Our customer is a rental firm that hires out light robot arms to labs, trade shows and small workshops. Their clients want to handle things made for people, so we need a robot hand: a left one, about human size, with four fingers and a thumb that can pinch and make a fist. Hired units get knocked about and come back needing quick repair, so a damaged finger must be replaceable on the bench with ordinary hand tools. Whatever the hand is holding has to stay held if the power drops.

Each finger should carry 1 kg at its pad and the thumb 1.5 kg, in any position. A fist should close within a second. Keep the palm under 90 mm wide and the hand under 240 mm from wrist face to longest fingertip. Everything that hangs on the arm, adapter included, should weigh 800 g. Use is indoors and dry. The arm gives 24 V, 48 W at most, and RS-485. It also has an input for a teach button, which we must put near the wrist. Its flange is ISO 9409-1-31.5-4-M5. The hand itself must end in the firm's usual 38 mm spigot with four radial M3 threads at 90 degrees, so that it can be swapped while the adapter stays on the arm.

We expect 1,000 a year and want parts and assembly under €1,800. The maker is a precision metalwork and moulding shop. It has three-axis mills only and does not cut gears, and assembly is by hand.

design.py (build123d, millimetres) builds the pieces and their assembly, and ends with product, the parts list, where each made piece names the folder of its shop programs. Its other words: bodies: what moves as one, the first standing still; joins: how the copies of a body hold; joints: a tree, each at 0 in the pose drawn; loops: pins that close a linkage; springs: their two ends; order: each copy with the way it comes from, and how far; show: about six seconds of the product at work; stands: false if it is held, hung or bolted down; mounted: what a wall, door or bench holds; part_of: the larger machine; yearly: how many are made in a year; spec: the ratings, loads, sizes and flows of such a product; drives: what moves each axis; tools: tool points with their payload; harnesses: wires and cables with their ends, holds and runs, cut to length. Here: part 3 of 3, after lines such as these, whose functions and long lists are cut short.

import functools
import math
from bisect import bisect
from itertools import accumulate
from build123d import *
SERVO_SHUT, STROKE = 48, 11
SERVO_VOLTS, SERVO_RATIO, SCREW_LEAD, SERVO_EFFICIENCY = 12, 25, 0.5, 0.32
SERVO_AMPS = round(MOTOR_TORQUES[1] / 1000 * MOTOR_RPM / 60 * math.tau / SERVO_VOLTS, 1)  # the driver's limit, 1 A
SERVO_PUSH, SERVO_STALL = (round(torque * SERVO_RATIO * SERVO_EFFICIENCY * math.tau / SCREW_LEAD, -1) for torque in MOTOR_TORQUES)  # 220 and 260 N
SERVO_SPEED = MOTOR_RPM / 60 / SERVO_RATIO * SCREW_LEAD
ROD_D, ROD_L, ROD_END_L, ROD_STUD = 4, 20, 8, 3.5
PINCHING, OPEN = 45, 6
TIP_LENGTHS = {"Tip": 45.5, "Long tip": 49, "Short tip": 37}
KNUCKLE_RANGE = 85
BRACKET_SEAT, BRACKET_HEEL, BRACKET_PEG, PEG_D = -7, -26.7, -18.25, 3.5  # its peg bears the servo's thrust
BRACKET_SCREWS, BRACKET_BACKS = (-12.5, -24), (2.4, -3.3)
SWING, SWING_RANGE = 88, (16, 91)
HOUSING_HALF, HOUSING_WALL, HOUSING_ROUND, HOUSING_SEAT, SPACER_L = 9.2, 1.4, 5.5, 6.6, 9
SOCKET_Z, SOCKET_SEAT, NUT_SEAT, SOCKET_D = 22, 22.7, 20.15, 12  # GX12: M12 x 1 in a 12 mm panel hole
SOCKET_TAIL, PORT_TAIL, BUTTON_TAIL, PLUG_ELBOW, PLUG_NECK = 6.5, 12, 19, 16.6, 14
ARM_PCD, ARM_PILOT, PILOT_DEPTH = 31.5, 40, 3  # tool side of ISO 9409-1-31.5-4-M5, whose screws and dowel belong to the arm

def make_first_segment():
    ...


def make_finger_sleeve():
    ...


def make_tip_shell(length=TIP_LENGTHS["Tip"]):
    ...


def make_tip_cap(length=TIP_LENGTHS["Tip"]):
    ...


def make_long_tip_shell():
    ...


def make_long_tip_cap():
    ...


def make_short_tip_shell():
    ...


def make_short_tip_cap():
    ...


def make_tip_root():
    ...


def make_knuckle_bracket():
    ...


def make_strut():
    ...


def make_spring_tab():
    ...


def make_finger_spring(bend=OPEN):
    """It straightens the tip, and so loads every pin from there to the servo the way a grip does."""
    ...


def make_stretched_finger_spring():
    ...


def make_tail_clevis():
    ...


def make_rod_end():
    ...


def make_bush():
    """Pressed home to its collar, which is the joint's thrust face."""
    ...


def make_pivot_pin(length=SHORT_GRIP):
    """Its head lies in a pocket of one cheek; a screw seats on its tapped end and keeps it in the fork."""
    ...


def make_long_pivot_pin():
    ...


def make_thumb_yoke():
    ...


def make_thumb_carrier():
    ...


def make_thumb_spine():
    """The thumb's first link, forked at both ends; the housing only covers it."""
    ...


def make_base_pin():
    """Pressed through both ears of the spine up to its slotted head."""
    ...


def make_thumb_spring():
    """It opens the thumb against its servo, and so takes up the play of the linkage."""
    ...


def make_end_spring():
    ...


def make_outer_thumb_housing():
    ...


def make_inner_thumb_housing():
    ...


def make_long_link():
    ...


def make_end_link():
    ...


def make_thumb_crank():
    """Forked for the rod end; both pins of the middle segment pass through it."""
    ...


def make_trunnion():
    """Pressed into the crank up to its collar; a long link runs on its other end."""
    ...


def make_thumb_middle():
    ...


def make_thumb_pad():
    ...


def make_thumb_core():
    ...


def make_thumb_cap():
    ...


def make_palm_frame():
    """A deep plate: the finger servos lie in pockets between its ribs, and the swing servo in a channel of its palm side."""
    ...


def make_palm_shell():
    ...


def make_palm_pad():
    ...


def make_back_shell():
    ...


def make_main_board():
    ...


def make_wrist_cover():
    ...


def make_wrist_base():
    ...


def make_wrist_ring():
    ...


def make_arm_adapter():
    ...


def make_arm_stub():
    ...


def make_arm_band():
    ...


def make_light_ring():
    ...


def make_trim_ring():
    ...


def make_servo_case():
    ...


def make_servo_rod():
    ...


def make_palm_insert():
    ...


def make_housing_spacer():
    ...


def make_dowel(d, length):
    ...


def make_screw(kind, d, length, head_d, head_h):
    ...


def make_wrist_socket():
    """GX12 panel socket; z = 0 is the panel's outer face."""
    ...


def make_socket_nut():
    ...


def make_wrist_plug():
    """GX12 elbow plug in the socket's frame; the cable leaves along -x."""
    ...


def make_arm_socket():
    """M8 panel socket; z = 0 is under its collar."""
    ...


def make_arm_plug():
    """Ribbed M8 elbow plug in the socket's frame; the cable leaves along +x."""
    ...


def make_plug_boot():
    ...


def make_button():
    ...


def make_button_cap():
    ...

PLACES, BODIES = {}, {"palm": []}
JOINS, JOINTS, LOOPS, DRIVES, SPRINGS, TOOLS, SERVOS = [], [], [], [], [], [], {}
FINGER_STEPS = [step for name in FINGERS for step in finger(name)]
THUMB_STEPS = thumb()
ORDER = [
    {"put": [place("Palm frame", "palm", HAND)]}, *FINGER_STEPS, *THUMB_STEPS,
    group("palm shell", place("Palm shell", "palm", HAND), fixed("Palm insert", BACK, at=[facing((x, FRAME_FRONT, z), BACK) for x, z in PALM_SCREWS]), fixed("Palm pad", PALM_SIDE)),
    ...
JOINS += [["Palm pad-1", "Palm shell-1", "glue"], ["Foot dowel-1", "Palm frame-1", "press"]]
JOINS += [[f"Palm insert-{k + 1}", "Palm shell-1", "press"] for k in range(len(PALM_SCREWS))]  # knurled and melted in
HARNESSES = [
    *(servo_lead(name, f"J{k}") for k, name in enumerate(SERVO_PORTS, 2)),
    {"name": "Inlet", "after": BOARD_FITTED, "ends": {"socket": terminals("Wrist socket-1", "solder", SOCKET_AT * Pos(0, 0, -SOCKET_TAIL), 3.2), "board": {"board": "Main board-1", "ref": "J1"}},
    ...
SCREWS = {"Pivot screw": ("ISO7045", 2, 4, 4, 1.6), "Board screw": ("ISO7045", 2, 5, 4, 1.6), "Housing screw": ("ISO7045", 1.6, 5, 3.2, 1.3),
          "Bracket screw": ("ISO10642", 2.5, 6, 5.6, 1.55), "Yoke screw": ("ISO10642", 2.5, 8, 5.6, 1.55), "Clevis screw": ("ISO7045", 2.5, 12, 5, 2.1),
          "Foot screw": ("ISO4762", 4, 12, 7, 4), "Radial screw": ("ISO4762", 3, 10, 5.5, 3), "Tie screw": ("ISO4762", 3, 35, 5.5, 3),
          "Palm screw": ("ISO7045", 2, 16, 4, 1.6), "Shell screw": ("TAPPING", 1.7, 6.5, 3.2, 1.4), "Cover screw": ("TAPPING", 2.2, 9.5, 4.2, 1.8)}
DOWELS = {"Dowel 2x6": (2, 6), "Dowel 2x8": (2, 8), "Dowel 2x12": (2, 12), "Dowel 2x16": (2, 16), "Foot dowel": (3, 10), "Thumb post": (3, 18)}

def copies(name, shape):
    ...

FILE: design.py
if __name__ == "__main__":
    assembly = Compound(children=[
        *copies("Knuckle bracket", make_knuckle_bracket()),  # Knuckle bracket
        *copies("Tail clevis", make_tail_clevis()),  # Tail clevis
        *copies("Bush", make_bush()),  # Bush
        *copies("Stretched finger spring", make_stretched_finger_spring()),  # Stretched finger spring
        *copies("Spring tab", make_spring_tab()),  # Spring tab
        *copies("First segment", make_first_segment()),  # First segment
        *copies("Finger sleeve", make_finger_sleeve()),  # Finger sleeve
        *copies("Tip root", make_tip_root()),  # Tip root
        *copies("Tip shell", make_tip_shell()),  # Tip shell
        *copies("Tip cap", make_tip_cap()),  # Tip cap
        *copies("Strut", make_strut()),  # Strut
        *copies("Servo case", make_servo_case()),  # Servo case
        *copies("Servo rod", make_servo_rod()),  # Servo rod
        *copies("Rod end", make_rod_end()),  # Rod end
        *copies("Bracket screw", make_screw(*SCREWS["Bracket screw"])),  # Bracket screw
        *copies("Clevis screw", make_screw(*SCREWS["Clevis screw"])),  # Clevis screw
        *copies("Dowel 2x6", make_dowel(*DOWELS["Dowel 2x6"])),  # Dowel 2x6
        *copies("Pivot pin", make_pivot_pin()),  # Pivot pin
        *copies("Pivot screw", make_screw(*SCREWS["Pivot screw"])),  # Pivot screw
        *copies("Dowel 2x12", make_dowel(*DOWELS["Dowel 2x12"])),  # Dowel 2x12
        *copies("Long tip shell", make_long_tip_shell()),  # Long tip shell
        *copies("Long tip cap", make_long_tip_cap()),  # Long tip cap
        *copies("Finger spring", make_finger_spring()),  # Finger spring
        *copies("Short tip shell", make_short_tip_shell()),  # Short tip shell
        *copies("Short tip cap", make_short_tip_cap()),  # Short tip cap
        *copies("Thumb yoke", make_thumb_yoke()),  # Thumb yoke
        *copies("Thumb carrier", make_thumb_carrier()),  # Thumb carrier
        *copies("Thumb post", make_dowel(*DOWELS["Thumb post"])),  # Thumb post
        *copies("Outer thumb housing", make_outer_thumb_housing()),  # Outer thumb housing
        *copies("Inner thumb housing", make_inner_thumb_housing()),  # Inner thumb housing
        *copies("Housing spacer", make_housing_spacer()),  # Housing spacer
        *copies("Housing screw", make_screw(*SCREWS["Housing screw"])),  # Housing screw
        *copies("Thumb middle", make_thumb_middle()),  # Thumb middle
        *copies("Thumb pad", make_thumb_pad()),  # Thumb pad
        *copies("Thumb spine", make_thumb_spine()),  # Thumb spine
        *copies("Base pin", make_base_pin()),  # Base pin
        *copies("Thumb spring", make_thumb_spring()),  # Thumb spring
        *copies("End spring", make_end_spring()),  # End spring
        *copies("Thumb crank", make_thumb_crank()),  # Thumb crank
        *copies("Trunnion", make_trunnion()),  # Trunnion
        *copies("Thumb core", make_thumb_core()),  # Thumb core
        *copies("Thumb cap", make_thumb_cap()),  # Thumb cap
        *copies("Long link", make_long_link()),  # Long link
        *copies("End link", make_end_link()),  # End link
        *copies("Yoke screw", make_screw(*SCREWS["Yoke screw"])),  # Yoke screw
        *copies("Dowel 2x8", make_dowel(*DOWELS["Dowel 2x8"])),  # Dowel 2x8
        *copies("Dowel 2x16", make_dowel(*DOWELS["Dowel 2x16"])),  # Dowel 2x16
        *copies("Long pivot pin", make_long_pivot_pin()),  # Long pivot pin
        *copies("Palm frame", make_palm_frame()),  # Palm frame
        *copies("Palm shell", make_palm_shell()),  # Palm shell
        *copies("Palm insert", make_palm_insert()),  # Palm insert
        *copies("Palm pad", make_palm_pad()),  # Palm pad
        *copies("Palm screw", make_screw(*SCREWS["Palm screw"])),  # Palm screw
        *copies("Main board", make_main_board()),  # Main board
        *copies("Board screw", make_screw(*SCREWS["Board screw"])),  # Board screw
        *copies("Wrist cover", make_wrist_cover()),  # Wrist cover
        *copies("Wrist socket", make_wrist_socket()),  # Wrist socket
        *copies("Socket nut", make_socket_nut()),  # Socket nut
        *copies("Foot dowel", make_dowel(*DOWELS["Foot dowel"])),  # Foot dowel
        *copies("Wrist base", make_wrist_base()),  # Wrist base
        *copies("Foot screw", make_screw(*SCREWS["Foot screw"])),  # Foot screw
        *copies("Cover screw", make_screw(*SCREWS["Cover screw"])),  # Cover screw
        *copies("Back shell", make_back_shell()),  # Back shell
        *copies("Shell screw", make_screw(*SCREWS["Shell screw"])),  # Shell screw
        *copies("Arm stub", make_arm_stub()),  # Arm stub
        *copies("Arm band", make_arm_band()),  # Arm band
        *copies("Light ring", make_light_ring()),  # Light ring
        *copies("Trim ring", make_trim_ring()),  # Trim ring
        *copies("Arm adapter", make_arm_adapter()),  # Arm adapter
        *copies("Button", make_button()),  # Button
        *copies("Button cap", make_button_cap()),  # Button cap
        *copies("Arm socket", make_arm_socket()),  # Arm socket
        *copies("Wrist ring", make_wrist_ring()),  # Wrist ring
        *copies("Tie screw", make_screw(*SCREWS["Tie screw"])),  # Tie screw
        *copies("Radial screw", make_screw(*SCREWS["Radial screw"])),  # Radial screw
        *copies("Wrist plug", make_wrist_plug()),  # Wrist plug
        *copies("Arm plug", make_arm_plug()),  # Arm plug
        *copies("Plug boot", make_plug_boot()),  # Plug boot
    ])


def made(name, material, finish, **more):
    return {name: {"folder": name.lower().replace(" ", "_"), "material": material, "finish": finish, **more}}


def thread(male, d, pitch, start, end):
    return {"male": male, "d": d, "pitch": pitch, "from": list(start), "to": list(end)}


ALUMINIUM, HARD_ALUMINIUM, STAINLESS = "aluminium 6061-T6", "aluminium 7075-T6", "stainless steel 304"
WHITE, BLACK, GRIP = "#f4f4f2 plastic", "#2b292e plastic", "#29292b rubber"
SERVO = (f"miniature linear servo actuator {SERVO_VOLTS} V, {STROKE} mm stroke, {SERVO_PUSH:g} N rated, {SERVO_STALL:g} N stalled at {SERVO_AMPS:g} A, {SERVO_SPEED:g} mm/s unloaded "
         f"(coreless motor, {SERVO_RATIO}:1 planetary reducer, self-locking lead screw, position and force sensors)")
PIECES = {
    **made("First segment", "aluminium A380", "#f4f4f2 paint"), **made("Finger sleeve", "TPU", GRIP),
    **{k: v for kind in TIP_LENGTHS for k, v in {**made(f"{kind} shell", "PA6-GF30", WHITE), **made(f"{kind} cap", "TPU", GRIP)}.items()},
    **made("Tip root", "stainless steel 316", "stainless steel"), **made("Strut", STAINLESS, "stainless steel"), **made("Tail clevis", ALUMINIUM, "aluminium"),
    **made("Knuckle bracket", "aluminium A380", "aluminium", threads=[thread(False, 2.5, 0.45, (0, BRACKET_SEAT, z), (0, y, z)) for y, z in zip(BRACKET_BACKS, BRACKET_SCREWS)]),
    **made("Finger spring", "spring steel", "blackened steel"), **made("Stretched finger spring", "spring steel", "blackened steel"), **made("Thumb spring", "spring steel", "blackened steel"),
    **made("End spring", "stainless spring steel 301", "stainless steel", flexible=True), **made("Base pin", "stainless steel 420", "stainless steel"), **made("Spring tab", STAINLESS, "stainless steel"),
    **made("Thumb spine", HARD_ALUMINIUM, "black anodised aluminium"), **made("Thumb crank", HARD_ALUMINIUM, "black anodised aluminium"),
    **made("Rod end", "stainless steel 316", "stainless steel"), **made("Pivot pin", "stainless steel 420", "stainless steel"), **made("Long pivot pin", "stainless steel 420", "stainless steel"),
    **made("Thumb yoke", HARD_ALUMINIUM, "aluminium"), **made("Thumb carrier", HARD_ALUMINIUM, "black anodised aluminium"), **made("Thumb core", "stainless steel 316", "stainless steel"),
    **made("Outer thumb housing", "PA6-GF30", BLACK), **made("Inner thumb housing", "PA6-GF30", BLACK), **made("Thumb middle", "PA6-GF30", WHITE),
    **made("Bush", "phosphor bronze", "bronze"), **made("Thumb pad", "TPU", GRIP), **made("Thumb cap", "TPU", GRIP),

    **made("Long link", "stainless spring steel 301", "stainless steel"), **made("End link", STAINLESS, "stainless steel"), **made("Trunnion", "phosphor bronze", "bronze"),
    **made("Palm frame", ALUMINIUM, "aluminium"), **made("Palm shell", "PC-ABS", WHITE), **made("Back shell", "PC-ABS", WHITE), **made("Wrist cover", "PC-ABS", WHITE),
    **made("Palm pad", "rubber NBR", GRIP), **made("Main board", "FR4", "green"),
    **made("Wrist base", ALUMINIUM, "aluminium"), **made("Wrist ring", ALUMINIUM, "polished aluminium"), **made("Arm adapter", ALUMINIUM, "aluminium"),
    **made("Arm stub", ALUMINIUM, "#f4f4f2 paint"), **made("Arm band", "acetal (POM)", BLACK), **made("Light ring", "acetal (POM)", WHITE), **made("Trim ring", ALUMINIUM, "polished aluminium"),
    **{name: {"bought": f"{kind} {'' if kind == 'TAPPING' else 'M'}{d}x{length}", "finish": "stainless steel"} for name, (kind, d, length, *_) in SCREWS.items()},
    **{name: {"bought": f"hardened and ground steel dowel pin ISO 8734 A, {d} m6 x {length}", "finish": "steel", "material": "bearing steel 100Cr6", "grams": round(0.006 * d * d * length, 2)}
       for name, (d, length) in DOWELS.items()},
    "Palm insert": {"bought": "INSERT M2x3"},
    "Servo case": {"bought": SERVO, "finish": "black anodised aluminium", "material": "aluminium", "grams": 25},
    "Servo rod": {"bought": SERVO, "finish": "stainless steel", "material": "stainless steel", "grams": 2, "threads": [thread(True, 2, 0.4, (0, 0, -ROD_END_L), (0, 0, ROD_STUD - ROD_END_L))]},
    "Housing spacer": {"bought": "round brass spacer M1.6, 2.5 x 9", "finish": "brass", "material": "brass", "grams": 0.22, "threads": [thread(False, 1.6, 0.35, (0, 0, -SPACER_L / 2), (0, 0, SPACER_L / 2))]},
    "Wrist socket": {"bought": "GX12 five-pin panel socket, 5 A", "finish": "nickel", "material": "brass", "grams": 6, "threads": [thread(True, SOCKET_D, 1, (0, 0, 0), (0, 0, -SOCKET_TAIL)), thread(True, SOCKET_D, 1, (0, 0, 1.6), (0, 0, 8))]},
    "Socket nut": {"bought": "GX12 panel nut M12 x 1", "finish": "nickel", "material": "brass", "grams": 1.2, "threads": [thread(False, SOCKET_D, 1, (0, 0, 0), (0, 0, 2.5))]},
    "Wrist plug": {"bought": "GX12 five-pin elbow plug, 5 A", "finish": "nickel", "material": "zinc", "grams": 14, "threads": [thread(False, SOCKET_D, 1, (0, 0, 3), (0, 0, 8))]},
    "Arm socket": {"bought": "M8 four-pin panel socket, 3 A", "finish": "nickel", "material": "brass", "grams": 5, "threads": [thread(True, 8, 1, (0, 0, 0), (0, 0, -PORT_TAIL)), thread(True, 8, 1, (0, 0, 2.5), (0, 0, 9))]},
    "Arm plug": {"bought": "M8 four-pin elbow plug with boot, 3 A", "finish": "chrome", "material": "zinc", "grams": 10, "threads": [thread(False, 8, 1, (0, 0, 3), (0, 0, 9))]},
    "Plug boot": {"bought": "M8 four-pin elbow plug with boot, 3 A", "finish": "black rubber", "material": "rubber", "grams": 1},
    "Button": {"bought": "momentary push button M10 x 0.75, 24 V 0.1 A", "finish": "black plastic", "material": "aluminium", "grams": 4, "threads": [thread(True, 10, 0.75, (0, 0, 0), (0, 0, -BUTTON_TAIL))]},
    "Button cap": {"bought": "momentary push button M10 x 0.75, 24 V 0.1 A", "finish": "chrome", "material": "stainless steel", "grams": 1}}

product = {
    "name": "Dexterous five-finger robot hand, left", "yearly": 1000, "pieces": PIECES, "bodies": BODIES, "joins": JOINS, "joints": JOINTS, "loops": LOOPS,
    "springs": SPRINGS, "harnesses": HARNESSES, "order": ORDER, "tools": TOOLS, "drives": DRIVES,
    "stands": False, "mounted": ["Arm stub-1"], "part_of": "robot arm",
    "show": [{"move": {"index": -PINCHING, "middle": -PINCHING, "ring": -OPEN, "little": -OPEN, "thumb bend": -16}, "seconds": 0.7},
             {"move": {"thumb swing": SWING_RANGE[0] - SWING}, "seconds": 0.8},
             {"move": {"ring": KNUCKLE_RANGE - OPEN, "little": KNUCKLE_RANGE - OPEN}, "seconds": 0.7},
             {"move": {"index": KNUCKLE_RANGE - PINCHING, "middle": KNUCKLE_RANGE - PINCHING}, "seconds": 0.7},
             {"move": {"index": -PINCHING, "middle": -PINCHING, "ring": 0, "little": 0}, "seconds": 0.7},
             {"move": {"thumb swing": 0}, "seconds": 0.8}, {"move": {"thumb bend": 9}, "seconds": 0.7}, {"move": {"thumb bend": 0}, "seconds": 0.5},
             {"move": {"index": 0, "middle": 0}, "seconds": 0.8}],
    "spec": {"grams": 800, "volts": 24, "watts": 48, "mates": [["Arm stub-1", f"PCD {ARM_PCD}"]]}}
